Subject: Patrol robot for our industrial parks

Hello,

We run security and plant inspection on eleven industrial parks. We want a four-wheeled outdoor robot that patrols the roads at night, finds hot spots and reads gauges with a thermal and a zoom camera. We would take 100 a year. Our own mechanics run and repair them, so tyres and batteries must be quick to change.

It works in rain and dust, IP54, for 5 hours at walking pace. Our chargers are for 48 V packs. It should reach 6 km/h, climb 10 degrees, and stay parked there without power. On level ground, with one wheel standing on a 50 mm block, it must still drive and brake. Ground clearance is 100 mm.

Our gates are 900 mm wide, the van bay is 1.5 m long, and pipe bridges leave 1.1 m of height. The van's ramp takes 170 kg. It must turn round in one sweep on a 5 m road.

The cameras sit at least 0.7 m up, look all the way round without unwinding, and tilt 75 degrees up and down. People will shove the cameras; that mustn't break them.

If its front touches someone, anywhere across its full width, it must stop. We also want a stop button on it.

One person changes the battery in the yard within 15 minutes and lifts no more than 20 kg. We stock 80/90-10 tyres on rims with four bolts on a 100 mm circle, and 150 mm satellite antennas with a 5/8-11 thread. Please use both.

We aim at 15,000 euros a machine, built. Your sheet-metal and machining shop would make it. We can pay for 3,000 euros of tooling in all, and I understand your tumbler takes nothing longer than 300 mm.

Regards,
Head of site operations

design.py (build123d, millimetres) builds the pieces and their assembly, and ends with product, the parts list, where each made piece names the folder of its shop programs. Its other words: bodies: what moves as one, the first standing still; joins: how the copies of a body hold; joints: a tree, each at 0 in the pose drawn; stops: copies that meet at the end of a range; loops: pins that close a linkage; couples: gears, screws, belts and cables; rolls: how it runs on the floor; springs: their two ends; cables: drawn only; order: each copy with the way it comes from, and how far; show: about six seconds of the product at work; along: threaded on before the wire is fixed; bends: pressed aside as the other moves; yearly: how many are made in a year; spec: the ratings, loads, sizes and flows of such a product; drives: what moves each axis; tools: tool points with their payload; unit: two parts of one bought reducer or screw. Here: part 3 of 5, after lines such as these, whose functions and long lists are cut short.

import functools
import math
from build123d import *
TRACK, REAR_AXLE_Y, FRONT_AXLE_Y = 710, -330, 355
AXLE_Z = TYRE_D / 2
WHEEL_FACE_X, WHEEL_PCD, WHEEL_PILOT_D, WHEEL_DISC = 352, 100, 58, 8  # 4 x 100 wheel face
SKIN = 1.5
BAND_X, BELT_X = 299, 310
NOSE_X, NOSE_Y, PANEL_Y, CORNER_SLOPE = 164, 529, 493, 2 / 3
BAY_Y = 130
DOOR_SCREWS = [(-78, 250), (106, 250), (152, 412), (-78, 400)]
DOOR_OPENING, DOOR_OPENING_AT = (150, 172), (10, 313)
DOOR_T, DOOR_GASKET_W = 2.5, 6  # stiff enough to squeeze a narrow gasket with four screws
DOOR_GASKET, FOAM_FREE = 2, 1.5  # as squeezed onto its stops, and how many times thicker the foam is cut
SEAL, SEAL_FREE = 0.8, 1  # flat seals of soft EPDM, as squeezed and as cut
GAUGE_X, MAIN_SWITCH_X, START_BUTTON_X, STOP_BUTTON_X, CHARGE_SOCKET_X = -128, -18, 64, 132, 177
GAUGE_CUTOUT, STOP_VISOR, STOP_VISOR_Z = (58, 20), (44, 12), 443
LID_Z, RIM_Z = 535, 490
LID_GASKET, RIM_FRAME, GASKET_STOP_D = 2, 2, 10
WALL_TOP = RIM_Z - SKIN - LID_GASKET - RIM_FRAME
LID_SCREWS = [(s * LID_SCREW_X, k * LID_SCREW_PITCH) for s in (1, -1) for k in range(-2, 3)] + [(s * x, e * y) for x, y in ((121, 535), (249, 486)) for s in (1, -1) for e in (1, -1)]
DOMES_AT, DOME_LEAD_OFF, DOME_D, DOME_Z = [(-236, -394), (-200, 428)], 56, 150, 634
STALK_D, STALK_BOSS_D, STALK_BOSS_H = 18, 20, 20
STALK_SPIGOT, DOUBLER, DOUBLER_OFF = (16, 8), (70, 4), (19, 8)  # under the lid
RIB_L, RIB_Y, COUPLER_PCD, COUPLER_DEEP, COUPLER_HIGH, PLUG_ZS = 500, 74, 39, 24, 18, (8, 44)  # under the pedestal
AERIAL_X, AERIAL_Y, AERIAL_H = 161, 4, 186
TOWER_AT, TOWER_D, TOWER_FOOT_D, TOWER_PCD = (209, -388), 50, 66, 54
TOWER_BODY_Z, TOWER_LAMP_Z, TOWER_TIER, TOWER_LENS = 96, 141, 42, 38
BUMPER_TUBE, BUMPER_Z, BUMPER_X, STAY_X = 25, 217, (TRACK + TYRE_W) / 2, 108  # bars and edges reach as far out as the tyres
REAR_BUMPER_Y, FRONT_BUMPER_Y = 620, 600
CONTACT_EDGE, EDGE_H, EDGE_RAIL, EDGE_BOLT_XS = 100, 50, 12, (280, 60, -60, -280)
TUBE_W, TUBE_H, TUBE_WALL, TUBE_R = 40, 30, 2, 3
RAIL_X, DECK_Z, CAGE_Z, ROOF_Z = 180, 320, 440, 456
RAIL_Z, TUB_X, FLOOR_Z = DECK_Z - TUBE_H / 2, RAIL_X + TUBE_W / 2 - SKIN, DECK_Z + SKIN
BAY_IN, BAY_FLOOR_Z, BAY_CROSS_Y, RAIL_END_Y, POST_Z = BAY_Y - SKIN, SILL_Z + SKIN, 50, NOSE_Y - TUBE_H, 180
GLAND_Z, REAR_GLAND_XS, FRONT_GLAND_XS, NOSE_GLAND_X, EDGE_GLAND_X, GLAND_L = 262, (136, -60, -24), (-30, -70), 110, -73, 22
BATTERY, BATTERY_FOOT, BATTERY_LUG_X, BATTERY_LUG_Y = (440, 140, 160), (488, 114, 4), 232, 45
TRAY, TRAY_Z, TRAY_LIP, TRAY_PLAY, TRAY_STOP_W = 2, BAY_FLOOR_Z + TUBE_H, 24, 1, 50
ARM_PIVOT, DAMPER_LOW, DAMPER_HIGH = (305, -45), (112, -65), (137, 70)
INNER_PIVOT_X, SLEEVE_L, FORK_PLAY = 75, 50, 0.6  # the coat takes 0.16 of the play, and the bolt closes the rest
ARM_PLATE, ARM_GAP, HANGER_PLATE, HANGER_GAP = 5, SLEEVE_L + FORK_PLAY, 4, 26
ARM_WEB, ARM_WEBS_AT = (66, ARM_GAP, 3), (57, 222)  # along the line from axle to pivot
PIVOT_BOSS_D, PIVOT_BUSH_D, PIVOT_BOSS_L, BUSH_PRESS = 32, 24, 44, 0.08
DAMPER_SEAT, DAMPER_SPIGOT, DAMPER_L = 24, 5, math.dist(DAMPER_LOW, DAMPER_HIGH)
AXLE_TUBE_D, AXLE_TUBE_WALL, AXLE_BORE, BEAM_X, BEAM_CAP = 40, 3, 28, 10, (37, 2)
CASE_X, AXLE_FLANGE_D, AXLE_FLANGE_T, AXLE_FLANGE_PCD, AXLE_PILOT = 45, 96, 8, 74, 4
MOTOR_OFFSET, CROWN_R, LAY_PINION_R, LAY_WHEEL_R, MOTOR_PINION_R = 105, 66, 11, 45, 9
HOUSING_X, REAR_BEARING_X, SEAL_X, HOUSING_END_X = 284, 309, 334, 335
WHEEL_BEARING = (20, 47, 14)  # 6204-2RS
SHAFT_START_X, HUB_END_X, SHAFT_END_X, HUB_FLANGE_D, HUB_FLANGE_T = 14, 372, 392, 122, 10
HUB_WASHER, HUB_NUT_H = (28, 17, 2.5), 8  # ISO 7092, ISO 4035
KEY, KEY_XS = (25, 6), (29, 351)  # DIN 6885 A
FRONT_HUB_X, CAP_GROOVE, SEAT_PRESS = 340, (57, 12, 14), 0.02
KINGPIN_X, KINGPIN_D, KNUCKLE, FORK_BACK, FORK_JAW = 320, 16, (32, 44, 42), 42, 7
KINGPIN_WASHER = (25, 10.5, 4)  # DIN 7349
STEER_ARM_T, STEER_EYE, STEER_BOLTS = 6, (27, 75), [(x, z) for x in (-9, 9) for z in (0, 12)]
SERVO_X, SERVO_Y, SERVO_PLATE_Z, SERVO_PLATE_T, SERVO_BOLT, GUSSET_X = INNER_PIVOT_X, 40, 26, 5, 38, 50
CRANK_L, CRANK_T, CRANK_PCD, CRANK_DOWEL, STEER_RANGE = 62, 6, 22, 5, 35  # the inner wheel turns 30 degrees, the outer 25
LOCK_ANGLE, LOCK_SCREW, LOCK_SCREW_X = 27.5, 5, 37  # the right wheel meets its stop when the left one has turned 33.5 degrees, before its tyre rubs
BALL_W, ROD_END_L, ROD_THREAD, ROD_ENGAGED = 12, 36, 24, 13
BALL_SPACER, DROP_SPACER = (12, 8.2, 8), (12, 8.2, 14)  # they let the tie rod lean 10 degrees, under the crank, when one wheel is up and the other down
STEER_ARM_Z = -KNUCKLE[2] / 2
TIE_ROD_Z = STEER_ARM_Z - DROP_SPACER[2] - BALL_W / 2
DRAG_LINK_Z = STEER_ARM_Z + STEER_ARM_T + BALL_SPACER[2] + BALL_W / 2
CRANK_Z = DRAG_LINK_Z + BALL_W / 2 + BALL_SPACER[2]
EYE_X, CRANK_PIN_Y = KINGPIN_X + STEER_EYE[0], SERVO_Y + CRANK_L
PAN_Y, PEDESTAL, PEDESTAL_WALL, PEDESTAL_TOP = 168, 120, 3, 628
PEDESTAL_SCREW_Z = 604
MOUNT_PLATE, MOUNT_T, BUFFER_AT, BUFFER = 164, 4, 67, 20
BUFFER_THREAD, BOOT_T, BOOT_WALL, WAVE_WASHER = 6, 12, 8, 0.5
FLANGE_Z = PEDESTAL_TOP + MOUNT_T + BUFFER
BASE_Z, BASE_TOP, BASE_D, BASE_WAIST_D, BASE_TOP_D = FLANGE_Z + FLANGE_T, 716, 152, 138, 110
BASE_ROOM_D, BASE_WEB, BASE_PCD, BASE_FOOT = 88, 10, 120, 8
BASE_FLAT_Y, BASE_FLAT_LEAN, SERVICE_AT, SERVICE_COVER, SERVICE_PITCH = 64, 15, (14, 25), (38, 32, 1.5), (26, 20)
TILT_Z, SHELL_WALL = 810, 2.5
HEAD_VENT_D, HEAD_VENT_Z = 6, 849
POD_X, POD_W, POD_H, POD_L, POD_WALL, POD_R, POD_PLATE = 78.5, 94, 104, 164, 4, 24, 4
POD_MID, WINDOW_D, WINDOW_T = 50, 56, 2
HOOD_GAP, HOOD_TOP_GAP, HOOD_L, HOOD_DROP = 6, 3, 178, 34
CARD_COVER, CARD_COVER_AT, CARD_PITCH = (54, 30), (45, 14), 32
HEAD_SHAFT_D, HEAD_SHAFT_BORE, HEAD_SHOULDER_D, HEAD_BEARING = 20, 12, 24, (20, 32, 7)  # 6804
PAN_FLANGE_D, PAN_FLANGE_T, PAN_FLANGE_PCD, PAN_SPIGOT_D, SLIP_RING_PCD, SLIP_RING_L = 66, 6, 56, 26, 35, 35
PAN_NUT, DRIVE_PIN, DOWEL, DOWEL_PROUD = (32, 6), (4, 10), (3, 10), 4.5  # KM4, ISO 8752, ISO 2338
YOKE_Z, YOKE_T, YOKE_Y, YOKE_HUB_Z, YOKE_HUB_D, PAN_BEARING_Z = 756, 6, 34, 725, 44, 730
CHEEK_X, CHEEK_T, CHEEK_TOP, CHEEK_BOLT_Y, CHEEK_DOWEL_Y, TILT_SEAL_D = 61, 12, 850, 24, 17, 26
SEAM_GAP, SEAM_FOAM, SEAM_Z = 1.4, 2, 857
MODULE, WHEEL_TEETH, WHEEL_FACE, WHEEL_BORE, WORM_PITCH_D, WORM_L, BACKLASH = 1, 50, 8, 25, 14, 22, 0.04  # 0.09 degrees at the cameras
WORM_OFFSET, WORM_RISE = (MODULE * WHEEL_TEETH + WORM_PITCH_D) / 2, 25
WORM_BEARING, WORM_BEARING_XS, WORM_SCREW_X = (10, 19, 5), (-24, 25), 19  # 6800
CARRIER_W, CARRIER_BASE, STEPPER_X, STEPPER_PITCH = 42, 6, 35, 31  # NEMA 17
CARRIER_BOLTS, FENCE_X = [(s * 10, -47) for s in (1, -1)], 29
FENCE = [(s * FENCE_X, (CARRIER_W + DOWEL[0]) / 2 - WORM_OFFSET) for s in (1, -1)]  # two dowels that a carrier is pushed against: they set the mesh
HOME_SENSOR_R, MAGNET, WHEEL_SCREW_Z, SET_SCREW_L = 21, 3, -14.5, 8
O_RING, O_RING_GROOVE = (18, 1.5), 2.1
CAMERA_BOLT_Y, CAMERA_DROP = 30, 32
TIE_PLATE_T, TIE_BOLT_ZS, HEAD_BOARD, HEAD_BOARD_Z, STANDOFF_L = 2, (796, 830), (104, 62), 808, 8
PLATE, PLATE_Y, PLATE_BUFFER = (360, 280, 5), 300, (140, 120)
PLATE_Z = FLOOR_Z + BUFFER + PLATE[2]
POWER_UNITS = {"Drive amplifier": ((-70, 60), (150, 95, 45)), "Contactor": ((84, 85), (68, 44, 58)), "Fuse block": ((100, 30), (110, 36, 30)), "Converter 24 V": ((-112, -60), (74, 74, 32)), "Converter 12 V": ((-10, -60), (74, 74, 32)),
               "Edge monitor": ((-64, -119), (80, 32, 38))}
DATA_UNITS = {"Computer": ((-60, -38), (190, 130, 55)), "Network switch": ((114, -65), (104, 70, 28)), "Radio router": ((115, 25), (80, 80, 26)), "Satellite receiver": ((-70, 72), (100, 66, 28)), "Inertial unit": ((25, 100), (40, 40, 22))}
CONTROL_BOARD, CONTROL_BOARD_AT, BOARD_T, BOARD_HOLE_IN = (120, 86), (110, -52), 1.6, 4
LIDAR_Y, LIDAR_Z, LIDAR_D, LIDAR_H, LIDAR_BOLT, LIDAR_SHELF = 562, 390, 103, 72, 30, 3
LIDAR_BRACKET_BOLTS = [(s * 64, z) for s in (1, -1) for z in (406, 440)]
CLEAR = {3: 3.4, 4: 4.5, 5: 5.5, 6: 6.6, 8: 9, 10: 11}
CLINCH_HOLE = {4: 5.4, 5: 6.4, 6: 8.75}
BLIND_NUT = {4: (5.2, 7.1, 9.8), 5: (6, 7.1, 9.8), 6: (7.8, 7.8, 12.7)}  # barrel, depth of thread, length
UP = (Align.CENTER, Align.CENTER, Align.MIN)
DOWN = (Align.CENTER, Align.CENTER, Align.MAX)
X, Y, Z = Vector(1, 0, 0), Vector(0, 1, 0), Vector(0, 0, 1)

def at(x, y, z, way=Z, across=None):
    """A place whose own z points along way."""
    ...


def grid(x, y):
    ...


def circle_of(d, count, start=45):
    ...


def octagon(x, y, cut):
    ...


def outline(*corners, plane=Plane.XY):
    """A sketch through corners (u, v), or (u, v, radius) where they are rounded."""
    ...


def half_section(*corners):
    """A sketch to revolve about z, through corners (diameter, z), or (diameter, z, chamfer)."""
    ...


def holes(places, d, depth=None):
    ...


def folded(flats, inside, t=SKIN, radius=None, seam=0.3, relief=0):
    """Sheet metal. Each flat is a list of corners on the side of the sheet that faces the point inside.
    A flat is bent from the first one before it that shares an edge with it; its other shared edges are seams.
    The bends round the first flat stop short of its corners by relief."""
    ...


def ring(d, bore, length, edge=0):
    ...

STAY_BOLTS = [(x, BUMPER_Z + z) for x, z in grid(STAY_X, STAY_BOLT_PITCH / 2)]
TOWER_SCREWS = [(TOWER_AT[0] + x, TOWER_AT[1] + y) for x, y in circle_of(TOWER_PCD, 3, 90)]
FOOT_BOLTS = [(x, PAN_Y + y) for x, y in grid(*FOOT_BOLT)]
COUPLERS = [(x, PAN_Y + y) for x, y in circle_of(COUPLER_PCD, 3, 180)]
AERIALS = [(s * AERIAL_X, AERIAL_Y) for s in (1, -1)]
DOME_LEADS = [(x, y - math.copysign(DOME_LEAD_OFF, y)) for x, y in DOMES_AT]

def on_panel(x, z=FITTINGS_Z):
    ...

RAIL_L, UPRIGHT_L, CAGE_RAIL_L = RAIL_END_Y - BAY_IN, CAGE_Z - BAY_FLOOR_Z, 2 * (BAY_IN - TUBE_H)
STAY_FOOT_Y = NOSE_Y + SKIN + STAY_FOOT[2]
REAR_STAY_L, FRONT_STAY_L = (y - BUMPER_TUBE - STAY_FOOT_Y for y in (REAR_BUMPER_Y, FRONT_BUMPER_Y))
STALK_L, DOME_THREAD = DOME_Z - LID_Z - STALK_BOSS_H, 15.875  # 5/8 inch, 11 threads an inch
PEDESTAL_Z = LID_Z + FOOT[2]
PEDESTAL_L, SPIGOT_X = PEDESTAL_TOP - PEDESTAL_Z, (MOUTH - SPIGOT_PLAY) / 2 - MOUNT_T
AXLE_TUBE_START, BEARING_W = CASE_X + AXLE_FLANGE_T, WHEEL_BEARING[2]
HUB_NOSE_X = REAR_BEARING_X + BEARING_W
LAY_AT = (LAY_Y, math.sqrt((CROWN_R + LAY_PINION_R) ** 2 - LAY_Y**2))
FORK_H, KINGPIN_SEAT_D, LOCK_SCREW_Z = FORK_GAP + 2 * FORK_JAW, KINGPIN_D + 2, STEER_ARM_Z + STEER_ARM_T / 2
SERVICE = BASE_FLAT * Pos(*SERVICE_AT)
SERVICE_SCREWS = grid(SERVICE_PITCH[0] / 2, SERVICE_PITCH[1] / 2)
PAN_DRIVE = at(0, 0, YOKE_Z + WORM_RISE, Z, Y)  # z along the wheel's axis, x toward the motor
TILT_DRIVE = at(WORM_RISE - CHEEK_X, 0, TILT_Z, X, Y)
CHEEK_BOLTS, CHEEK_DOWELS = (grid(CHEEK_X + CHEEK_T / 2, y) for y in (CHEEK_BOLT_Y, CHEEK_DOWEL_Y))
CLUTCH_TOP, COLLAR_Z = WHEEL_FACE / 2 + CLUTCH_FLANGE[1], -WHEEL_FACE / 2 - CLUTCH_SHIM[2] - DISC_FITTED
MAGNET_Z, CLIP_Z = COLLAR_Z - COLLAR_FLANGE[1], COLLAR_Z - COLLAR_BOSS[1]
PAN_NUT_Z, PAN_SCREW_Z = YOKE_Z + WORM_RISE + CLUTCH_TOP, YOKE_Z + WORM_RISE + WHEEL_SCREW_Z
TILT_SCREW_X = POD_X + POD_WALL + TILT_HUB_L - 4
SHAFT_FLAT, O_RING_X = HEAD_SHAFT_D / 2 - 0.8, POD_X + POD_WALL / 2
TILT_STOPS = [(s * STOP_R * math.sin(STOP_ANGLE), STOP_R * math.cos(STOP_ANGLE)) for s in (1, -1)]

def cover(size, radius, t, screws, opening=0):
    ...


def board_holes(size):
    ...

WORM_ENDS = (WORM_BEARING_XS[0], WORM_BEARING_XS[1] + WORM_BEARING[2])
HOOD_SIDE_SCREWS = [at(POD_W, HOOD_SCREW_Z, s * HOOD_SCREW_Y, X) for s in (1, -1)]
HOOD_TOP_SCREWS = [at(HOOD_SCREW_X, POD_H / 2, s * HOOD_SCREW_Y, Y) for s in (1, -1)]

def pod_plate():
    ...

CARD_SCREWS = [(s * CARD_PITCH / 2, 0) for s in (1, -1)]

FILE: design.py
def make_card_gasket():
    return cover(CARD_COVER, 12, SEAL_FREE, CARD_SCREWS, 20)


def make_window_plate():
    with BuildPart() as plate:
        add(pod_plate())
        holes([(POD_MID, 0)], WINDOW_D - 6)
        holes([(POD_MID, 0, POD_PLATE)], WINDOW_D + 0.3, WINDOW_T)
    return plate.part


def make_hood():
    t, x, y = SKIN, POD_W + HOOD_GAP, POD_H / 2 + HOOD_TOP_GAP
    corner = lambda u, v: [(u, v, HOOD_L / 2), (u, v, -HOOD_L / 2)]
    with BuildPart() as hood:
        add(folded([corner(0, y) + corner(x, y)[::-1], corner(x, y) + corner(x, -HOOD_DROP)[::-1]], (0, 0, 0), t, POD_R + 2))
        holes(HOOD_SIDE_SCREWS + HOOD_TOP_SCREWS, CLEAR[3])
    return hood.part


# ---------------------------------------------------------------- Equipment plates and boards


def unit_screws(centre, size):
    """The holes in a unit's two ears."""
    spread = [0] if size[1] < 90 else [size[1] / 2 - 10, 10 - size[1] / 2]
    return [(centre[0] + s * (size[0] / 2 + 6), centre[1] + v) for s in (1, -1) for v in spread]


def equipment_plate(units):
    with BuildPart() as plate:
        with BuildSketch():
            RectangleRounded(*PLATE[:2], 8)
        extrude(amount=PLATE[2])
        holes(grid(*PLATE_BUFFER), CLEAR[6])
        holes([p for unit in units.values() for p in unit_screws(*unit)], 4)
    return plate.part


CONTROL_BOARD_HOLES = [(CONTROL_BOARD_AT[0] + x, CONTROL_BOARD_AT[1] + y) for x, y in board_holes(CONTROL_BOARD)]


def make_power_plate():
    with BuildPart() as plate:
        add(equipment_plate(POWER_UNITS))
        holes(CONTROL_BOARD_HOLES, 4.2)
    return plate.part


def make_data_plate():
    return equipment_plate(DATA_UNITS)


def board(size):
    with BuildPart() as part:
        Box(*size, BOARD_T, align=UP)
        holes(board_holes(size), 3.2)
    return part.part


def make_control_board():
    return board(CONTROL_BOARD)


def make_head_board():
    return board(HEAD_BOARD)


# ---------------------------------------------------------------- Bought units

UNITS, SOCKET_PITCH, SOCKET_H = POWER_UNITS | DATA_UNITS, 18, 6
SOCKETS = {"Drive amplifier": 6, "Contactor": 4, "Fuse block": 6, "Converter 24 V": 2, "Converter 12 V": 3, "Edge monitor": 4,
           "Computer": 5, "Network switch": 6, "Radio router": 3, "Satellite receiver": 3, "Inertial unit": 1}


def socket_at(name, k):
    """The mouth of a unit's keyed socket, in a row on its top."""
    return Vector((k - (SOCKETS[name] - 1) / 2) * SOCKET_PITCH, 10 - UNITS[name][1][1] / 2, UNITS[name][1][2] + SOCKET_H)


def make_unit(name, fins=0):
    long, wide, high = size = UNITS[name][1]
    with BuildPart() as unit:
        Box(long + 24, wide, 2, align=UP)
        Box(long, wide, high, align=UP)
        holes(unit_screws((0, 0), size), CLEAR[4])
        with Locations(*[socket_at(name, k) for k in range(SOCKETS[name])]):
            Box(13, 13, SOCKET_H, align=DOWN)
        for k in range(fins):
            with Locations((0, wide / 2 - 6 - 9 * k, high)):
                Box(long, 6, 8, align=DOWN, mode=Mode.SUBTRACT)
    return unit.part


def make_battery():
    with BuildPart() as battery:
        Box(*BATTERY, align=UP)
        fillet(battery.edges().filter_by(Axis.X), 5)
        Box(*BATTERY_FOOT, align=UP)
        chamfer(battery.edges().filter_by(Axis.Y).group_by(Axis.Z)[0].group_by(SortBy.LENGTH)[-1], 1.2)
        holes(grid(BATTERY_LUG_X, BATTERY_LUG_Y), CLEAR[6])
        with Locations((BATTERY[0] / 2 + 14, 0, 80)):
            Box(28, 64, 12)  # handle
            with Locations((-4, 0, 0)):
                Box(20, 48, 12, mode=Mode.SUBTRACT)
        with Locations((BATTERY[0] / 2 + 8, 0, 130)):
            Box(16, 56, 20)  # power and charge sockets
    return battery.part


def make_lidar():
    with BuildPart() as lidar:
        revolve(half_section((0, 0), (LIDAR_D, 0, 1), (LIDAR_D, 18), (LIDAR_D - 3, 18), (LIDAR_D - 5, 56), (LIDAR_D, 56), (LIDAR_D, LIDAR_H, 3), (0, LIDAR_H)), Axis.Z)
        holes([at(s * LIDAR_BOLT, 0, 0, -Z) for s in (1, -1)], 5, 8)
    return lidar.part


def make_dome():
    r = DOME_D / 2
    with BuildPart() as dome:
        with BuildSketch(Plane.XZ):
            with BuildLine():
                Polyline((0, 22), (DOME_THREAD / 2, 22), (DOME_THREAD / 2, 0), (18, 0), (18, 4), (36, 4), (42, 10), (r - 6, 14), (r, 18), (r, 21), (r - 1, 21), (r - 1, 22), (r, 22))  # collar, dish and the seam under the cap
                ThreePointArc((r, 22), (r * 0.55, 41), (0, 49))
                Line((0, 49), (0, 22))
            make_face()
        revolve(axis=Axis.Z)
        with Locations((0, 36, -6)):
            Cylinder(6, 16, align=UP)  # TNC socket
            add(hexagon(14, 7))
        with Locations((-44, -33, 2)):
            Cylinder(3, 12, align=UP)  # breather
    return dome.part


def make_sma_bulkhead():
    with BuildPart() as socket:
        revolve(half_section((0, -10), (6.35, -10), (6.35, 0), (10, 0), (10, 3), (8, 3), (8, 18), (0, 18)), Axis.Z)
    return socket.part


def make_aerial():
    with BuildPart() as aerial:
        revolve(half_section((0, -10), (6.35, -10), (6.35, 0), (13, 0), (13, 50), (12, 54), (8, AERIAL_H, 2), (0, AERIAL_H)), Axis.Z)
    return aerial.part


def make_tower():
    d, top = TOWER_D, TOWER_LAMP_Z + 3 * TOWER_TIER
    tiers = [c for z in (TOWER_LAMP_Z + k * TOWER_TIER for k in range(3)) for c in ((d, z), (d - 6, z), (d - 6, z + TOWER_LENS), (d, z + TOWER_LENS))]
    with BuildPart() as tower:
        revolve(half_section((0, 0), (TOWER_FOOT_D, 0), (TOWER_FOOT_D, 5, 1.5), (34, 5), (28, 10), (18, 10), (18, TOWER_BODY_Z), (d, TOWER_BODY_Z, 2), *tiers, (d, top + 4, 3), (0, top + 5)), Axis.Z)
        extrude(outline((-14, 5), (14, 5), (14, 56, 13), (-14, 56, 13), plane=Plane.YZ), 14, both=True)  # folding joint
        holes([at(s * 14, 0, 40, X * s) for s in (1, -1)], 20, 3)
        with Locations(*[at(s * 11, 0, 40, X * s) for s in (1, -1)]):
            add(screw(5, 2, "button"))  # its pivot
        with PolarLocations(0, 3, 30):
            add(Solid.extrude(outline((10, 5), (30, 5), (10, 26), plane=Plane.XZ.offset(1.5)).face(), Y * 3))  # ribs on the foot
        holes(circle_of(TOWER_PCD, 3, 90), CLEAR[4])
        Cylinder(6.8, 4, align=DOWN)  # lines the hole in the lid
        holes([at(0, 0, -4, -Z)], 9, 24)
        holes([at(d / 2 * 0.85, -d / 2 * 0.53, 122, Vector(0.85, -0.53, 0).normalized(), Z)], 12, 3)  # buzzer
    return tower.part


def make_tower_seal():
    with BuildPart() as seal:
        add(ring(TOWER_FOOT_D, 40, SEAL_FREE))
        holes(circle_of(TOWER_PCD, 3, 90), CLEAR[4])
    return seal.part


def make_tower_lens():
    return ring(TOWER_D, TOWER_D - 6, TOWER_LENS)


def make_gauge():
    with BuildPart() as gauge:
        Box(GAUGE_CUTOUT[0] + 6, GAUGE_CUTOUT[1] + 6, 3, align=UP)
        with Locations((0, 0, 3)):
            Box(46, 12, 1, align=DOWN, mode=Mode.SUBTRACT)
        Box(GAUGE_CUTOUT[0] - 0.3, GAUGE_CUTOUT[1] - 0.3, 20, align=DOWN)
        extrude(outline((-GAUGE_CUTOUT[0] / 2 - 0.7, -SKIN - SEAL), (GAUGE_CUTOUT[0] / 2 + 0.7, -SKIN - SEAL), (GAUGE_CUTOUT[0] / 2 - 0.5, -8), (0.5 - GAUGE_CUTOUT[0] / 2, -8), plane=Plane.XZ), 4, both=True)  # catches
    return gauge.part


def make_gauge_seal():
    with BuildPart() as seal:
        Box(GAUGE_CUTOUT[0] + 6, GAUGE_CUTOUT[1] + 6, SEAL_FREE, align=UP)
        Box(*GAUGE_CUTOUT, SEAL_FREE, align=UP, mode=Mode.SUBTRACT)
    return seal.part


def panel_fitting(thread, deep, *front):
    """A threaded body behind the panel, and what stands in front of it."""
    with BuildPart() as fitting:
        revolve(half_section((0, -deep), (thread - 2, -deep), (thread - 2, -12), (thread, -12), (thread, 0), *front), Axis.Z)
    return fitting.part


def make_main_switch():
    with BuildPart() as switch:
        add(panel_fitting(22, 42, (42, 0), (42, 4), (38, 5), (36, 14, 2), (0, 14)))
        extrude(outline((-5, -17, 4), (5, -17, 4), (5, 17, 4), (-5, 17, 4), plane=Plane.XY.offset(12)), 8)
    return switch.part


def make_start_button():
    return panel_fitting(16, 33, (18, 0), (17, 2), (12.5, 2), (12.5, 1.5), (12, 1.5), (12, 2.3), (0, 2.3))


def make_stop_button():
    return panel_fitting(22, 44, (36, 0), (36, 6, 1), (0, 6))


def make_stop_mushroom():
    with BuildPart() as head:
        revolve(half_section((0, 6), (18, 6), (18, 11), (30, 11), (30, 20, 4), (0, 21)), Axis.Z)
    return head.part


def make_charge_socket():
    return panel_fitting(12, 18, (15, 0), (15, 2), (12, 2), (12, 7, 0.5), (9, 7), (9, 1), (0, 1))


def make_charge_cap():
    with BuildPart() as cap:
        revolve(half_section((12, 2), (15, 2), (15, 9, 1), (0, 9), (0, 7.5), (12, 7.5)), Axis.Z)
    return cap.part


def make_coupler():
    with BuildPart() as coupler:
        add(panel_fitting(16, COUPLER_DEEP, (12, 0), (12, COUPLER_HIGH), (0, COUPLER_HIGH)))
        add(hexagon(20, 4))
    return coupler.part


def make_head_plug():
    start, end = PLUG_ZS
    with BuildPart() as plug:
        revolve(half_section((12, start), (15, start, 0.5), (15, 22), (13, 22), (13, 34), (8, end), (0, end), (0, COUPLER_HIGH), (12, COUPLER_HIGH)), Axis.Z)
    return plug.part


def make_head_vent():
    with BuildPart() as vent:
        revolve(half_section((0, -4), (HEAD_VENT_D, -4, 0.5), (HEAD_VENT_D, 0), (9, 0), (9, 2.5, 0.8), (0, 2.5)), Axis.Z)
    return vent.part


def make_vent():
    with BuildPart() as vent:
        revolve(half_section((0, -8), (16, -8), (16, 0), (18, 0), (18, 9, 2), (0, 9)), Axis.Z)
        add(hexagon(20, 4))
    return vent.part


def make_gland(lead):  # with its dome nut drawn down until the insert grips the lead
    with BuildPart() as gland:
        add([hexagon(19, 4.5), hexagon(19, 8).moved(Pos(0, 0, 5.5))])
        revolve(half_section((0, -8), (16, -8, 0.7), (16, 13.5), (18.2, 13.5), (18.2, GLAND_L, 3), (0, GLAND_L)), Axis.Z)
        Hole(lead / 2)
    return gland.part


def make_buffer():
    with BuildPart() as buffer:
        Cylinder(BUFFER / 2, BUFFER, align=UP)
        holes([at(0, 0, 0, -Z), at(0, 0, BUFFER)], 6, BUFFER_THREAD)
    return buffer.part


def make_stepper():
    with BuildPart() as motor:
        extrude(outline(*octagon(21.15, 21.15, 4.5)), -34)
        extrude(outline(*octagon(19, 19, 4.5)), -40)  # encoder
        Cylinder(11, 2, align=UP)
        holes([(0, 0, 2)], 5.1, 30)
        holes([(0, 0, -6)], 22, 20)
        holes([(x, y, 0) for x, y in grid(STEPPER_PITCH / 2, STEPPER_PITCH / 2)], 3, 4.5)
    return motor.part


def make_stepper_rotor():
    with BuildPart() as rotor:
        revolve(half_section((0, -25.9), (21.6, -25.9), (21.6, -6.1), (5, -6.1), (5, 24, 0.3), (0, 24)), Axis.Z)
        with Locations((-2, 0, 24)):
            Box(1, 5, 15, align=(Align.MAX, Align.CENTER, Align.MAX), mode=Mode.SUBTRACT)
    return rotor.part


def make_slip_ring():
    with BuildPart() as capsule:
        revolve(half_section((0, -SLIP_RING_L), (22, -SLIP_RING_L), (22, -2.5), (44.5, -2.5), (44.5, 0), (7.8, 0), (7.8, 9), (0, 9)), Axis.Z)
        holes(circle_of(SLIP_RING_PCD, 3, 90), CLEAR[4])
    return capsule.part


def make_home_sensor():
    with BuildPart() as sensor:
        revolve(half_section((0, -3), (3, -3), (3, 0), (5, 0), (5, WORM_RISE + MAGNET_Z - 1), (0, WORM_RISE + MAGNET_Z - 1)), Axis.Z)
    return sensor.part


def camera(body, lens_d):
    """About the line of sight, which runs along z."""
    with BuildPart() as part:
        with Locations((0, -CAMERA_DROP, -5)):
            Box(*body, align=(Align.CENTER, Align.MIN, Align.CENTER))
        Cylinder(lens_d / 2, POD_L / 2 - 2, align=UP)
        holes([(0, 0, POD_L / 2 - 2)], lens_d - 8, 2)
        holes([at(0, -CAMERA_DROP, s * CAMERA_BOLT_Y, -Y) for s in (1, -1)], 4, 7)
    return part.part


def make_zoom_camera():
    return camera((50, 60, 110), 46)


def make_thermal_camera():
    return camera((44, 54, 84), 42)


def make_window():
    with BuildPart() as window:
        Cylinder(WINDOW_D / 2, WINDOW_T, align=UP)
    return window.part


# ---------------------------------------------------------------- Standard parts

KEY_AF = {3: 2.5, 4: 3, 5: 4, 6: 5, 8: 6}
NUT_AF = {6: 10, 8: 13, 10: 16, 16: 24}

def screw(d, length, head="cap"):
    """ISO 4762 cap, ISO 7380 button, ISO 10642 sunk or ISO 4026 set screw."""
    cap_d = {3: 5.5, 4: 7, 5: 8.5, 6: 10, 8: 13}[d]
    top = {"cap": [(d, 0), (cap_d, 0), (cap_d, d, d / 10), (0, d)], "button": [(d, 0), (1.9 * d, 0), (1.9 * d, 0.1 * d), (1.5 * d, 0.36 * d), (0.9 * d, 0.55 * d), (0, 0.55 * d)],
           "sunk": [(d, -0.62 * d), (2.24 * d, 0), (0, 0)], "set": [(d, 0), (0, 0)]}[head]
    with BuildPart() as part:
        revolve(half_section((0, -length), (d, -length, 0.1 * d), *top), Axis.Z)
        with BuildSketch(Plane.XY.offset(top[-1][1])):
            RegularPolygon(KEY_AF[d] / 2 * {"cap": 1, "set": 0.65}.get(head, 0.8), 6, major_radius=False)
        extrude(amount=-0.45 * d, mode=Mode.SUBTRACT)
    return part.part


def hexagon(af, height):
    with BuildPart() as part:
        with BuildSketch():
            RegularPolygon(af / 2, 6, major_radius=False)
        extrude(amount=height)
    return part.part


def bolt(d, length):
    """ISO 4017."""
    with BuildPart() as part:
        add(hexagon(NUT_AF[d], 0.65 * d))
        revolve(half_section((0, -length), (d, -length, 0.6), (d, 0), (0, 0)), Axis.Z)
    return part.part


def flange_bolt(length):
    """DIN 6921, M10."""
    with BuildPart() as part:
        add(hexagon(15, 9.2))
        revolve(half_section((0, -length), (10, -length, 0.6), (10, 0), (22.3, 0), (22.3, 1.5), (14.8, 3.5), (0, 3.5)), Axis.Z)
    return part.part


def pin(d, length, edge):
    with BuildPart() as part:
        revolve(half_section((0, 0), (d, 0, edge), (d, length, edge), (0, length)), Axis.Z)
    return part.part


def make_drive_pin():
    """ISO 8752, as fitted."""
    d, length = DRIVE_PIN
    with BuildPart() as part:
        add(pin(d, length, 0.4))
        Hole(0.3 * d)
        with Locations((d / 2, 0, 0)):
            Box(d, 0.5, length, align=UP, mode=Mode.SUBTRACT)
    return part.part


def make_pan_nut():
    """DIN 981."""
    d, high = PAN_NUT
    with BuildPart() as part:
        add(ring(d, HEAD_SHAFT_D, high, 0.5))
        with PolarLocations(d / 2, 4):
            Box(4, 4, high, align=UP, mode=Mode.SUBTRACT)
    return part.part


def make_o_ring():
    with BuildPart() as part:
        Torus(sum(O_RING) / 2, O_RING[1] / 2)
    return part.part


def nut(d, height, af=None):
    with BuildPart() as part:
        add(hexagon(af or NUT_AF[d], height))
        Hole(d / 2)
    return part.part


def clinch_nut(d):
    with BuildPart() as part:
        body = {4: 7.9, 5: 8.7, 6: 11}[d]
        revolve(half_section((d, -0.9), (CLINCH_HOLE[d], -0.9), (CLINCH_HOLE[d], 0), (body, 0), (body, 4 if d == 6 else 2), (d, 4 if d == 6 else 2)), Axis.Z)
    return part.part


def blind_nut(d):
    """A self-clinching nut with a closed end. The sheet flows into an undercut of its shank, which is not drawn"""
    barrel, thread, length = BLIND_NUT[d]
    with BuildPart() as part:
        add(clinch_nut(d))
        revolve(half_section((d, 0), (barrel, 0), (barrel, length, 0.5), (0, length), (0, thread), (d, thread)), Axis.Z)
    return part.part


def bearing_ring(size, outer):
    bore, outside, width = size
    race = bore + 0.32 * (outside - bore)
    return ring(outside, race + 0.6, width) if outer else ring(race, bore, width)


def lip_seal(shaft, outside, width):
    with BuildPart() as seal:
        revolve(half_section((shaft + 1, 0), (outside, 0), (outside, width, 0.4), (outside - 2.5, width), (outside - 2.5, 1.5), (shaft + 2.5, 1.5), (shaft + 2.5, width - 0.5), (shaft, width - 1)), Axis.Z)
    return seal.part


def make_circlip():
    with BuildPart() as clip:
        add(ring(49.5, 41.5, 1.75))
        with Locations((22, 0, 0)):
            Box(10, 6, 4, mode=Mode.SUBTRACT)
    return clip.part


# ---------------------------------------------------------------- Where every copy sits

SIDES, HERE, HALF_TURN = (1, -1), Location(), Rot(0, 0, 180)  # right before left, rear before front
ENDS = (HERE, HALF_TURN)
SEAM_AT = Pos(0, (SEAM_GAP - SEAM_FOAM) / 2, 0)  # the foam is stuck on the front shell, and the rear one squeezes it
REAR, FRONT, HEAD = Pos(0, REAR_AXLE_Y, AXLE_Z), Pos(0, FRONT_AXLE_Y, AXLE_Z), Pos(0, PAN_Y, 0)
STATIONS = [axle * Pos(s * RAIL_X, 0, 0) * turn for axle, turn in zip((REAR, FRONT), ENDS) for s in SIDES]
DAMPERS = [station * at(0, *DAMPER_HIGH, Vector(0, *DAMPER_HIGH) - Vector(0, *DAMPER_LOW), X) for station in STATIONS]
KINGPINS = [FRONT * Pos(s * KINGPIN_X, 0, 0) for s in SIDES]
INNER_STATIONS = [FRONT * Pos(s * INNER_PIVOT_X, 0, 0) * HALF_TURN for s in SIDES]
LOCK_STOPS = ("Lock stop screw", "Low stop screw")  # right and left; the left one's lower head allows 31 degrees: the tie rod draws that wheel in when one wheel is up and the other down
SERVO, CRANK = (FRONT * Pos(SERVO_X, SERVO_Y, z) for z in (SERVO_PLATE_Z + SERVO_PLATE_T, CRANK_Z))
EYES = [FRONT * Pos(s * EYE_X, STEER_EYE[1], 0) for s in SIDES]
CRANK_PIN = FRONT * Pos(SERVO_X, CRANK_PIN_Y, 0)
BALLS = [EYES[0] * Pos(0, 0, TIE_ROD_Z), EYES[1] * Pos(0, 0, TIE_ROD_Z), CRANK_PIN * Pos(0, 0, DRAG_LINK_Z), EYES[0] * Pos(0, 0, DRAG_LINK_Z)]
ROD_ENDS = [at(*a.position, b.position - a.position, Z.cross(b.position - a.position)) for a, b in zip(BALLS, (BALLS[1], BALLS[0], BALLS[3], BALLS[2]))]
BARS = [Pos(0, y, BUMPER_Z) for y in (BUMPER_TUBE / 2 - REAR_BUMPER_Y, FRONT_BUMPER_Y - BUMPER_TUBE / 2)]
EDGES = [HALF_TURN * Pos(0, REAR_BUMPER_Y, BUMPER_Z), Pos(0, FRONT_BUMPER_Y, BUMPER_Z)]
PLATES = [Pos(0, s * PLATE_Y, PLATE_Z) for s in (-1, 1)]
DRIVES = [HEAD * PAN_DRIVE, HEAD * TILT_DRIVE]
WORMS = [drive * Pos(0, -WORM_OFFSET, 0) for drive in DRIVES]
PODS = [HEAD * at(s * POD_X, 0, TILT_Z, -Y * s, X * s) for s in SIDES]
POD_FRONTS, POD_BACKS = ([HEAD * at(s * POD_X, e * (POD_L / 2 + SEAL), TILT_Z, Y * e, X * s) for s in SIDES] for e in (1, -1))
CAMERAS = [HEAD * at(s * (POD_X + POD_MID), 0, TILT_Z, Y, -X) for s in SIDES]
CARD = HEAD * at(-POD_X - CARD_COVER_AT[0], -POD_L / 2 - SEAL - POD_PLATE, TILT_Z + CARD_COVER_AT[1], -Y)
CHEEKS, TILT_AXIS = [HEAD * at(s * (CHEEK_X + CHEEK_T), 0, TILT_Z, -X * s, -Y * s) for s in SIDES], HEAD * Pos(0, 0, TILT_Z)
TIE_PLATE = HEAD * at(0, -YOKE_Y, HEAD_BOARD_Z, -Y)
TOWER, BATTERY_AT = Pos(*TOWER_AT, LID_Z + SEAL), Pos(0, DOOR_OPENING_AT[0], TRAY_Z + TRAY)
DOMES = [Pos(x, y, 0) for x, y in DOMES_AT]
MOTOR_PORT, FEEDBACK_PORT, BRAKE_PORT = (at(x, -BAY_Y, GLAND_Z, -Y) for x in REAR_GLAND_XS)
STEERING_PORT, VENT_PORT = (at(x, BAY_Y, GLAND_Z, Y) for x in FRONT_GLAND_XS)
LIDAR_PORT, EDGE_PORT = (HALF_TURN * on_panel(-s * NOSE_GLAND_X) for s in SIDES)
HEAD_PORTS, REAR_EDGE_PORT = [Pos(x, y, LID_Z) for x, y in COUPLERS], on_panel(EDGE_GLAND_X)
SIGNAL_PORTS = [FEEDBACK_PORT, BRAKE_PORT, LIDAR_PORT, EDGE_PORT, REAR_EDGE_PORT]
PORTS = [MOTOR_PORT, STEERING_PORT, *SIGNAL_PORTS, VENT_PORT, *HEAD_PORTS]
GAUGE, MAIN_SWITCH, START, STOP, CHARGE = map(on_panel, (GAUGE_X, MAIN_SWITCH_X, START_BUTTON_X, STOP_BUTTON_X, CHARGE_SOCKET_X))
UNIT_AT = {name: plate * Pos(*centre, 0) for plate, units in zip(PLATES, (POWER_UNITS, DATA_UNITS)) for name, (centre, _) in units.items()}
CONTROL_AT = PLATES[0] * Pos(*CONTROL_BOARD_AT, STANDOFF_L - PLATE[2])
HEAD_BOARD_AT = TIE_PLATE * Pos(0, 0, STANDOFF_L)


def outward(x, *axles):
    """On an axle's line, x from the middle, facing out on each side."""
    return [axle * at(s * x, 0, 0, X * s) for axle in axles for s in SIDES]


def across(x, point=(0, 0), way=1):
    """On each suspension station, facing the nearer wheel."""
    return [Pos(station.position) * at(s * x, point[0] * e, point[1], X * s * way) for station, (e, s) in zip(STATIONS, grid(1, 1))]


def pivots(x, way=1):
    """On each station's pivot, and on the two inner ones, which face the middle."""
    return across(x, ARM_PIVOT, way) + [station * at(s * x, *ARM_PIVOT, X * s * way) for station, s in zip(INNER_STATIONS, SIDES)]


def plate_pairs(stations, gap, t):
    return [station * at(x, 0, 0, X) for station in stations for x in (gap / 2, -gap / 2 - t)]


def on_corner(sx, sy):
    along, out = Vector(sx, -sy * CORNER_SLOPE).normalized(), Vector(sx * CORNER_SLOPE, sy).normalized()
    return at(*(Vector(sx * NOSE_X, sy * NOSE_Y) + out * SKIN * (sx == sy)), along.cross(Z), along)


def spread(places, points, z=0, way=Z):
    return [place * at(x, y, z, way) for place in places for x, y in points]


def behind(place, by=SKIN):
    return place * at(0, 0, -by, -Z)


def on_seal(*faces):
    return [face * Pos(0, 0, SEAL) for face in faces]


def squeezed(*faces):
    """A flat seal has its thickness as cut, about the middle of its gap."""
    return [face * Pos(0, 0, (SEAL - SEAL_FREE) / 2) for face in faces]


HUB_SEATS = [drive * Pos(0, 0, WHEEL_SCREW_Z) for drive in DRIVES] + outward(TILT_SCREW_X, TILT_AXIS)
PLACES = {
    # hull
    "Rear bulkhead": [HERE], "Front bulkhead": [HERE], "Battery tray": [Pos(0, DOOR_OPENING_AT[0], TRAY_Z)],
    "Cage rail": [at(s * RAIL_X, 0, z, Z, Y) for z in (BAY_FLOOR_Z + TUBE_H / 2, CAGE_Z - TUBE_H / 2) for s in SIDES],
    "Upright": [at(x, y, (BAY_FLOOR_Z + CAGE_Z) / 2, Y, Z) for x, y in grid(RAIL_X, BAY_IN - TUBE_H / 2)],
    "Rail": [at(s * RAIL_X, e * (BAY_IN + RAIL_L / 2), RAIL_Z, Z, Y) for e in (-1, 1) for s in SIDES],
    "Cross member": [Pos(0, e * y, z) for y, z in ((BAY_CROSS_Y, BAY_FLOOR_Z + TUBE_H / 2), (BAY_IN - TUBE_R + TUBE_W / 2, RAIL_Z), (RAIL_END_Y - TUBE_W / 2, RAIL_Z)) for e in (-1, 1)],
    "Bumper post": [at(s * STAY_X, e * (NOSE_Y - TUBE_H / 2), (POST_Z + DECK_Z) / 2, -Y * e, Z) for e in (-1, 1) for s in SIDES],
    "Hanger plate": plate_pairs(STATIONS, HANGER_GAP, HANGER_PLATE), "Inner hanger plate": plate_pairs(INNER_STATIONS, HANGER_GAP, HANGER_PLATE),
    "Pivot boss": pivots(-PIVOT_BOSS_L / 2), "Damper lug": plate_pairs(STATIONS, HANGER_GAP, HANGER_PLATE),
    "Tub": ENDS[::-1], "Rear panel": [HERE], "Stop visor": [Pos(STOP_BUTTON_X, -PANEL_Y - SKIN, STOP_VISOR_Z)], "Nose panel": [HALF_TURN], "Right side": [HERE], "Left side": [HERE],
    "Rear corner": [on_corner(s, -1) for s in SIDES], "Front corner": [on_corner(s, 1) for s in SIDES],
    "Right corner box": [HERE], "Left corner box": [HERE], "Rim frame": [Pos(0, 0, WALL_TOP)],
    "Blind nut M4": [at(s * BELT_X, y, z, -X * s) for s in SIDES for y, z in DOOR_SCREWS] + spread([HERE], TOWER_SCREWS, LID_Z - SKIN, -Z),
    "Clinch nut M5": spread([HERE], LID_SCREWS, WALL_TOP, -Z), "Blind nut M5": [behind(HALF_TURN * on_panel(*p)) for p in LIDAR_BRACKET_BOLTS],
    "Clinch nut M6": spread([BATTERY_AT], grid(BATTERY_LUG_X, BATTERY_LUG_Y), -TRAY, -Z) + [HEAD * at(s * SPIGOT_X, 0, PEDESTAL_SCREW_Z, -X * s) for s in SIDES],
    "Blind nut M6": spread([HERE], FOOT_BOLTS, LID_Z - SKIN, -Z), "Door stop": [at(s * (BELT_X + SKIN), y, z, X * s) for s in SIDES for y, z in DOOR_SCREWS],
    "Door gasket": [at(x, 0, 0, X) for x in (BELT_X + SKIN, -BELT_X - SKIN - DOOR_GASKET * FOAM_FREE)],
    "Door": [at(x, 0, 0, X) for x in (BELT_X + SKIN + DOOR_GASKET, -BELT_X - SKIN - DOOR_GASKET - DOOR_T)],
    "Door screw": [at(s * (BELT_X + SKIN + DOOR_GASKET + DOOR_T), y, z, X * s) for s in SIDES for y, z in DOOR_SCREWS],
    "Bumper bar": BARS, "Bumper cap": outward(BUMPER_X - SKIN, *BARS),
    "Contact edge": EDGES, "Edge bolt": [edge * at(x, -BUMPER_TUBE, 0, -Y) for edge in EDGES for x in EDGE_BOLT_XS],
    "Rear stay": [at(s * STAY_X, -STAY_FOOT_Y - REAR_STAY_L / 2, BUMPER_Z, Z, Y) for s in SIDES],
    "Front stay": [at(s * STAY_X, STAY_FOOT_Y + FRONT_STAY_L / 2, BUMPER_Z, Z, Y) for s in SIDES],
    "Stay foot": [end * at(s * STAY_X, -NOSE_Y - SKIN, BUMPER_Z, -Y) for end in ENDS for s in SIDES],
    "Bumper bolt": [end * at(x, -STAY_FOOT_Y, z, -Y) for end in ENDS for x, z in STAY_BOLTS],
    "Crush sleeve": [end * at(x, TUBE_WALL - NOSE_Y, z, Y) for end in ENDS for x, z in STAY_BOLTS],
    "Bumper nut": [end * at(x, -RAIL_END_Y, z, Y) for end in ENDS for x, z in STAY_BOLTS],
    # suspension
    "Arm plate": plate_pairs(STATIONS, ARM_GAP, ARM_PLATE), "Inner arm plate": plate_pairs(INNER_STATIONS, ARM_GAP, ARM_PLATE),
    "Arm web": [station * Rot(math.degrees(math.atan2(*ARM_PIVOT[::-1])), 0, 0) * at(0, u, 0, Z, Y) for station in STATIONS + INNER_STATIONS for u in ARM_WEBS_AT],
    "Pivot bush": pivots(-PIVOT_BOSS_L / 2), "Pivot sleeve": pivots(-SLEEVE_L / 2), "Pivot bolt": pivots(ARM_GAP / 2 + ARM_PLATE), "Pivot nut": pivots(-ARM_GAP / 2 - ARM_PLATE, -1),
    "Damper body": DAMPERS, "Damper rod": DAMPERS, "Damper eye": DAMPERS, "Road spring": [damper * Pos(0, 0, DAMPER_SEAT - DAMPER_L) for damper in DAMPERS],
    "Bump rubber": [damper * Pos(0, 0, DAMPER_SEAT + DAMPER_SPIGOT - DAMPER_L) for damper in DAMPERS],
    "Upper damper bolt": across(HANGER_GAP / 2 + HANGER_PLATE, DAMPER_HIGH), "Lower damper bolt": across(ARM_GAP / 2 + ARM_PLATE, DAMPER_LOW),
    "Damper nut": across(-HANGER_GAP / 2 - HANGER_PLATE, DAMPER_HIGH, -1) + across(-ARM_GAP / 2 - ARM_PLATE, DAMPER_LOW, -1),
    # rear axle
    "Gear case": [REAR], "Differential": [REAR * at(0, 0, 0, X)], "Side gear": outward(0, REAR), "Layshaft": [REAR * at(0, *LAY_AT, X)],
    **{name: [REAR * at(0, MOTOR_OFFSET, 0, X)] for name in ("Drive stator", "Drive rotor", "Parking brake", "Drive encoder")},
    "Axle tube": outward(AXLE_TUBE_START, REAR), "Axle flange": outward(CASE_X, REAR), "Bearing housing": outward(HOUSING_X, REAR),
    "Flange bolt": spread(outward(CASE_X + AXLE_FLANGE_T, REAR), circle_of(AXLE_FLANGE_PCD, 4)),
    **{name: outward(REAR_BEARING_X, REAR) + outward(FRONT_HUB_X, FRONT) + outward(HUB_END_X - BEARING_W, FRONT) for name in ("Wheel bearing inner", "Wheel bearing outer")},
    "Circlip": outward(HUB_NOSE_X, REAR), "Axle seal": [behind(p, 0) for p in outward(SEAL_X, REAR)], "Half shaft": outward(0, REAR),
    "Key": [p * at(WHEEL_BEARING[0] / 2 - 3.5, 0, 0, X, Z) for x in KEY_XS for p in outward(x, REAR)],
    "Rear hub": outward(WHEEL_FACE_X, REAR), "Hub washer": outward(HUB_END_X, REAR, FRONT),
    "Hub nut": [p for k in (0, 1) for p in outward(HUB_END_X + HUB_WASHER[2] + k * HUB_NUT_H, REAR, FRONT)],
    # front axle
    "Front beam": [FRONT * end * at(BEAM_X, 0, 0, X) for end in ENDS], "Beam cap": outward(BEAM_X - BEAM_CAP[1], FRONT), "Kingpin fork": [kingpin * end for kingpin, end in zip(KINGPINS, ENDS)],
    **{name: [kingpin * at(-s * LOCK_SCREW_X, KNUCKLE[1] / 2, LOCK_SCREW_Z, Y)] for name, kingpin, s in zip(LOCK_STOPS, KINGPINS, SIDES)},
    "Servo gusset": [FRONT * at(SERVO_X + s * GUSSET_X - SERVO_PLATE_T / 2, 0, 0, X) for s in SIDES], "Servo plate": [SERVO * Pos(0, 0, -SERVO_PLATE_T)],
    "Knuckle": outward(KINGPIN_X, FRONT), "Kingpin bush": [kingpin * at(0, 0, s * KNUCKLE[2] / 2, Z * s) for kingpin in KINGPINS for s in SIDES],
    "Kingpin": [kingpin * Pos(0, 0, FORK_H / 2) for kingpin in KINGPINS], "Kingpin washer": [behind(kingpin, FORK_H / 2) for kingpin in KINGPINS],
    "Kingpin nut": [behind(kingpin, FORK_H / 2 + KINGPIN_WASHER[2]) for kingpin in KINGPINS],
    "Front hub": outward(WHEEL_FACE_X, FRONT), "Front spacer": outward(FRONT_HUB_X + BEARING_W, FRONT),
    "Right steering arm": KINGPINS[:1], "Left steering arm": KINGPINS[1:],
    "Steering arm screw": [kingpin * at(x, KNUCKLE[1] / 2 + STEER_ARM_T, z, Y) for kingpin in KINGPINS for x, z in STEER_BOLTS],
    "Steering servo": [SERVO], "Servo output": [SERVO], "Servo screw": spread([SERVO], grid(SERVO_BOLT, SERVO_BOLT), 4),
    "Crank": [CRANK], "Crank screw": spread([CRANK], circle_of(CRANK_PCD, 4), 0, -Z),
    "Tie rod": ROD_ENDS[:1], "Drag link": ROD_ENDS[2:3], "Rod end": ROD_ENDS, "Rod end ball": BALLS, "Jam nut": [end * Pos(0, 0, ROD_END_L) for end in ROD_ENDS],
    "Ball spacer": [behind(ball, BALL_W / 2) for ball in BALLS[:2]] + [BALLS[2] * Pos(0, 0, BALL_W / 2), behind(BALLS[3], BALL_W / 2)],
    "Drop spacer": [ball * Pos(0, 0, BALL_W / 2) for ball in BALLS[:2]],
    "Long ball bolt": [BALLS[3] * Pos(0, 0, BALL_W / 2)], "Ball bolt": [EYES[1] * Pos(0, 0, STEER_ARM_Z + STEER_ARM_T)], "Crank bolt": [CRANK_PIN * Pos(0, 0, CRANK_Z + CRANK_T)],
    "Ball nut": [behind(ball, BALL_W / 2 + BALL_SPACER[2]) for ball in BALLS[:2]] + [behind(BALLS[2], BALL_W / 2)],
    **{name: outward(TRACK / 2, REAR, FRONT) for name in ("Tyre", "Rim", "Hub cap")},
    "Wheel bolt": spread(outward(WHEEL_FACE_X + WHEEL_DISC, REAR, FRONT), circle_of(WHEEL_PCD, 4)),
    # equipment
    "Battery": [BATTERY_AT], "Battery screw": spread([BATTERY_AT], grid(BATTERY_LUG_X, BATTERY_LUG_Y), BATTERY_FOOT[2]),
    "Buffer": spread(PLATES, grid(*PLATE_BUFFER), -PLATE[2] - BUFFER) + spread([HEAD], grid(BUFFER_AT, BUFFER_AT), FLANGE_Z - BUFFER),
    "Floor seal": spread(PLATES, grid(*PLATE_BUFFER), DECK_Z - PLATE_Z, -Z), "Floor screw": spread(PLATES, grid(*PLATE_BUFFER), DECK_Z - 1 - PLATE_Z, -Z),
    "Buffer screw": spread(PLATES, grid(*PLATE_BUFFER)) + spread([HEAD], grid(BUFFER_AT, BUFFER_AT), PEDESTAL_TOP - WAVE_WASHER, -Z),
    "Wave washer": spread([HEAD], grid(BUFFER_AT, BUFFER_AT), PEDESTAL_TOP, -Z) + spread([HEAD], grid(BUFFER_AT, BUFFER_AT), BASE_Z),
    "Power plate": [PLATES[0] * Pos(0, 0, -PLATE[2])], "Data plate": [PLATES[1] * Pos(0, 0, -PLATE[2])],
    **{name: [place] for name, place in UNIT_AT.items()},
    "Unit screw": [p for name, place in UNIT_AT.items() for p in spread([place], unit_screws((0, 0), UNITS[name][1]), 2)],
    "Standoff": spread([CONTROL_AT], board_holes(CONTROL_BOARD), -STANDOFF_L) + spread([TIE_PLATE], board_holes(HEAD_BOARD)),
    "Control board": [CONTROL_AT], "Head board": [HEAD_BOARD_AT],
    "Board screw": spread([CONTROL_AT], board_holes(CONTROL_BOARD), BOARD_T) + spread([HEAD_BOARD_AT], board_holes(HEAD_BOARD), BOARD_T),
    "Power gland": on_seal(MOTOR_PORT, STEERING_PORT), "Signal gland": on_seal(*SIGNAL_PORTS), "Vent": on_seal(VENT_PORT),
    "Coupler": on_seal(HEAD_PORTS[0]), "Network coupler": on_seal(*HEAD_PORTS[1:]), "Head plug": on_seal(*HEAD_PORTS),
    "Gland seal": squeezed(*PORTS), "Gland nut": [behind(port) for port in PORTS],
    "Battery gauge": on_seal(GAUGE), "Main switch": on_seal(MAIN_SWITCH), "Start button": on_seal(START), "Stop button": on_seal(STOP), "Stop mushroom": on_seal(STOP),
    "Charge socket": on_seal(CHARGE), "Charge cap": on_seal(CHARGE),
    "Gauge seal": squeezed(GAUGE), "Seal 22": squeezed(MAIN_SWITCH, STOP), "Seal 16": squeezed(START), "Seal 12": squeezed(CHARGE),
    "Nut M22": [behind(MAIN_SWITCH), behind(STOP)], "Nut M16": [behind(START)], "Nut M12": [behind(CHARGE)],
    "Lidar bracket": [HERE], "Lidar": [Pos(0, LIDAR_Y, LIDAR_Z)],
    "Bracket screw": [HALF_TURN * on_panel(*p) * Pos(0, 0, LIDAR_SHELF) for p in LIDAR_BRACKET_BOLTS] + [at(s * LIDAR_BOLT, LIDAR_Y, LIDAR_Z - LIDAR_SHELF, -Z) for s in SIDES],
    # lid
    "Lid gasket": [Pos(0, 0, WALL_TOP + RIM_FRAME + LID_GASKET * (1 - FOAM_FREE) / 2)], "Lid": [HERE], "Lid rim": [Pos(0, 0, RIM_Z - SKIN)], "Lid screw": spread([HERE], LID_SCREWS, RIM_Z),
    "Lid stop": spread([HERE], LID_SCREWS, WALL_TOP + RIM_FRAME), "Lid rib": [Pos(0, PAN_Y + s * RIB_Y, LID_Z - SKIN - BUMPER_TUBE / 2) for s in SIDES],
    "Stalk doubler": [dome * at(0, 0, LID_Z - SKIN - DOUBLER[1] / 2, Z * s) for dome, s in zip(DOMES, SIDES)],
    "Stalk boss": [dome * Pos(0, 0, LID_Z) for dome in DOMES], "Stalk": [dome * Pos(0, 0, LID_Z + STALK_BOSS_H) for dome in DOMES],
    "Dome": [dome * Pos(0, 0, DOME_Z) * end for dome, end in zip(DOMES, ENDS)],
    "Aerial": on_seal(*spread([HERE], AERIALS, LID_Z)), "SMA bulkhead": on_seal(*spread([HERE], DOME_LEADS, LID_Z)),
    "SMA seal": squeezed(*spread([HERE], AERIALS + DOME_LEADS, LID_Z)), "SMA nut": spread([HERE], AERIALS + DOME_LEADS, LID_Z - SKIN, -Z),
    "Signal tower": [TOWER], "Tower seal": squeezed(Pos(*TOWER_AT, LID_Z)), "Tower screw": spread([HERE], TOWER_SCREWS, LID_Z + SEAL + 5),
    **{name: [TOWER * Pos(0, 0, TOWER_LAMP_Z + k * TOWER_TIER)] for k, name in enumerate(("Green lens", "Amber lens", "Red lens"))},
    "Pedestal foot": [HEAD * Pos(0, 0, LID_Z)], "Pedestal": [HEAD * Pos(0, 0, PEDESTAL_Z)],
    "Foot screw": spread([HERE], FOOT_BOLTS, PEDESTAL_Z), "Pedestal screw": [HEAD * at(s * PEDESTAL / 2, 0, PEDESTAL_SCREW_Z, X * s) for s in SIDES],
    "Mount plate": [HEAD * Pos(0, 0, PEDESTAL_TOP)], "Mount spigot": [HEAD * Pos(0, 0, PEDESTAL_TOP)],
    "Head boot": [HEAD * Pos(0, 0, FLANGE_Z - BUFFER / 2 + k * BOOT_T) for k in (-1, 0)],  # as cut: 24 thick in a gap of 20
    # camera head
    "Head flange": [HEAD * Pos(0, 0, FLANGE_Z)], "Head screw": spread([HEAD], grid(BUFFER_AT, BUFFER_AT), BASE_Z + WAVE_WASHER), "Head base": [HEAD],
    "Base screw": spread([HEAD], circle_of(BASE_PCD, 4), FLANGE_Z, -Z), "Service cover": on_seal(HEAD * SERVICE), "Service gasket": squeezed(HEAD * SERVICE),
    "Cover screw": spread([HEAD * SERVICE], SERVICE_SCREWS, SEAL + SERVICE_COVER[2]) + spread([CARD], CARD_SCREWS, SEAL + SKIN),
    "Slip ring": [HEAD * Pos(0, 0, BASE_TOP - BASE_WEB)], "Pan shaft": [HEAD * Rot(0, 0, 90)],
    "Screw M4": spread([HEAD], circle_of(SLIP_RING_PCD, 3, 90), BASE_TOP - BASE_WEB - 2.5, -Z) + spread(DRIVES, CARRIER_BOLTS, CARRIER_BASE - WORM_RISE),
    "Pan screw": spread([HEAD], circle_of(PAN_FLANGE_PCD, 4), BASE_TOP - BASE_WEB, -Z), "Pan nut": [HEAD * Pos(0, 0, PAN_NUT_Z)],
    "Dowel": spread(DRIVES, FENCE, DOWEL_PROUD - DOWEL[1] - WORM_RISE) + spread([HEAD], CHEEK_DOWELS, YOKE_Z - DOWEL_PROUD),
    "Yoke deck": [HEAD], "Yoke cheek": CHEEKS, "Stop screw": spread(CHEEKS[:1], TILT_STOPS, CHEEK_T),
    "Cheek screw": spread([HEAD], CHEEK_BOLTS, YOKE_Z - YOKE_T, -Z),
    **{name: [HEAD * Pos(0, 0, z) for z in (PAN_BEARING_Z, YOKE_Z - HEAD_BEARING[2])] + outward(CHEEK_X, TILT_AXIS) for name in ("Head bearing inner", "Head bearing outer")},
    "Pan spacer": [HEAD * Pos(0, 0, PAN_BEARING_Z + HEAD_BEARING[2])], "Pan seal": [HEAD * Pos(0, 0, YOKE_HUB_Z)], "Tilt seal": [behind(p, 0) for p in outward(CHEEK_X + CHEEK_T, TILT_AXIS)],
    "Worm wheel": DRIVES, "Clutch sleeve": DRIVES, "Clutch collar": DRIVES, "Clutch shim": [behind(drive, WHEEL_FACE / 2) for drive in DRIVES],
    "Disc spring": [drive * Pos(0, 0, COLLAR_Z) for drive in DRIVES], "Clutch circlip": [behind(drive, -CLIP_Z) for drive in DRIVES],
    "Worm carrier": WORMS, "Worm": [worm * at(0, 0, 0, X) for worm in WORMS], "Worm spacer": [worm * at(WORM_ENDS[1], 0, 0, X) for worm in WORMS],
    **{name: [worm * at(x, 0, 0, X) for worm in WORMS for x in WORM_BEARING_XS] for name in ("Worm bearing inner", "Worm bearing outer")},
    **{name: [worm * at(STEPPER_X, 0, 0, -X) for worm in WORMS] for name in ("Stepper", "Stepper rotor")},
    "Stepper screw": spread([worm * at(WORM_BEARING_XS[1], 0, 0, -X) for worm in WORMS], grid(STEPPER_PITCH / 2, STEPPER_PITCH / 2)),
    "Worm set screw": [worm * at(WORM_SCREW_X, -6, 0, -Y) for worm in WORMS],
    "Set screw": [seat * at(-SHAFT_FLAT - SET_SCREW_L, 0, 0, -X) for seat in HUB_SEATS], "Drive pin": [seat * at(HEAD_SHAFT_BORE / 2, 0, 0, X, Z) for seat in HUB_SEATS],
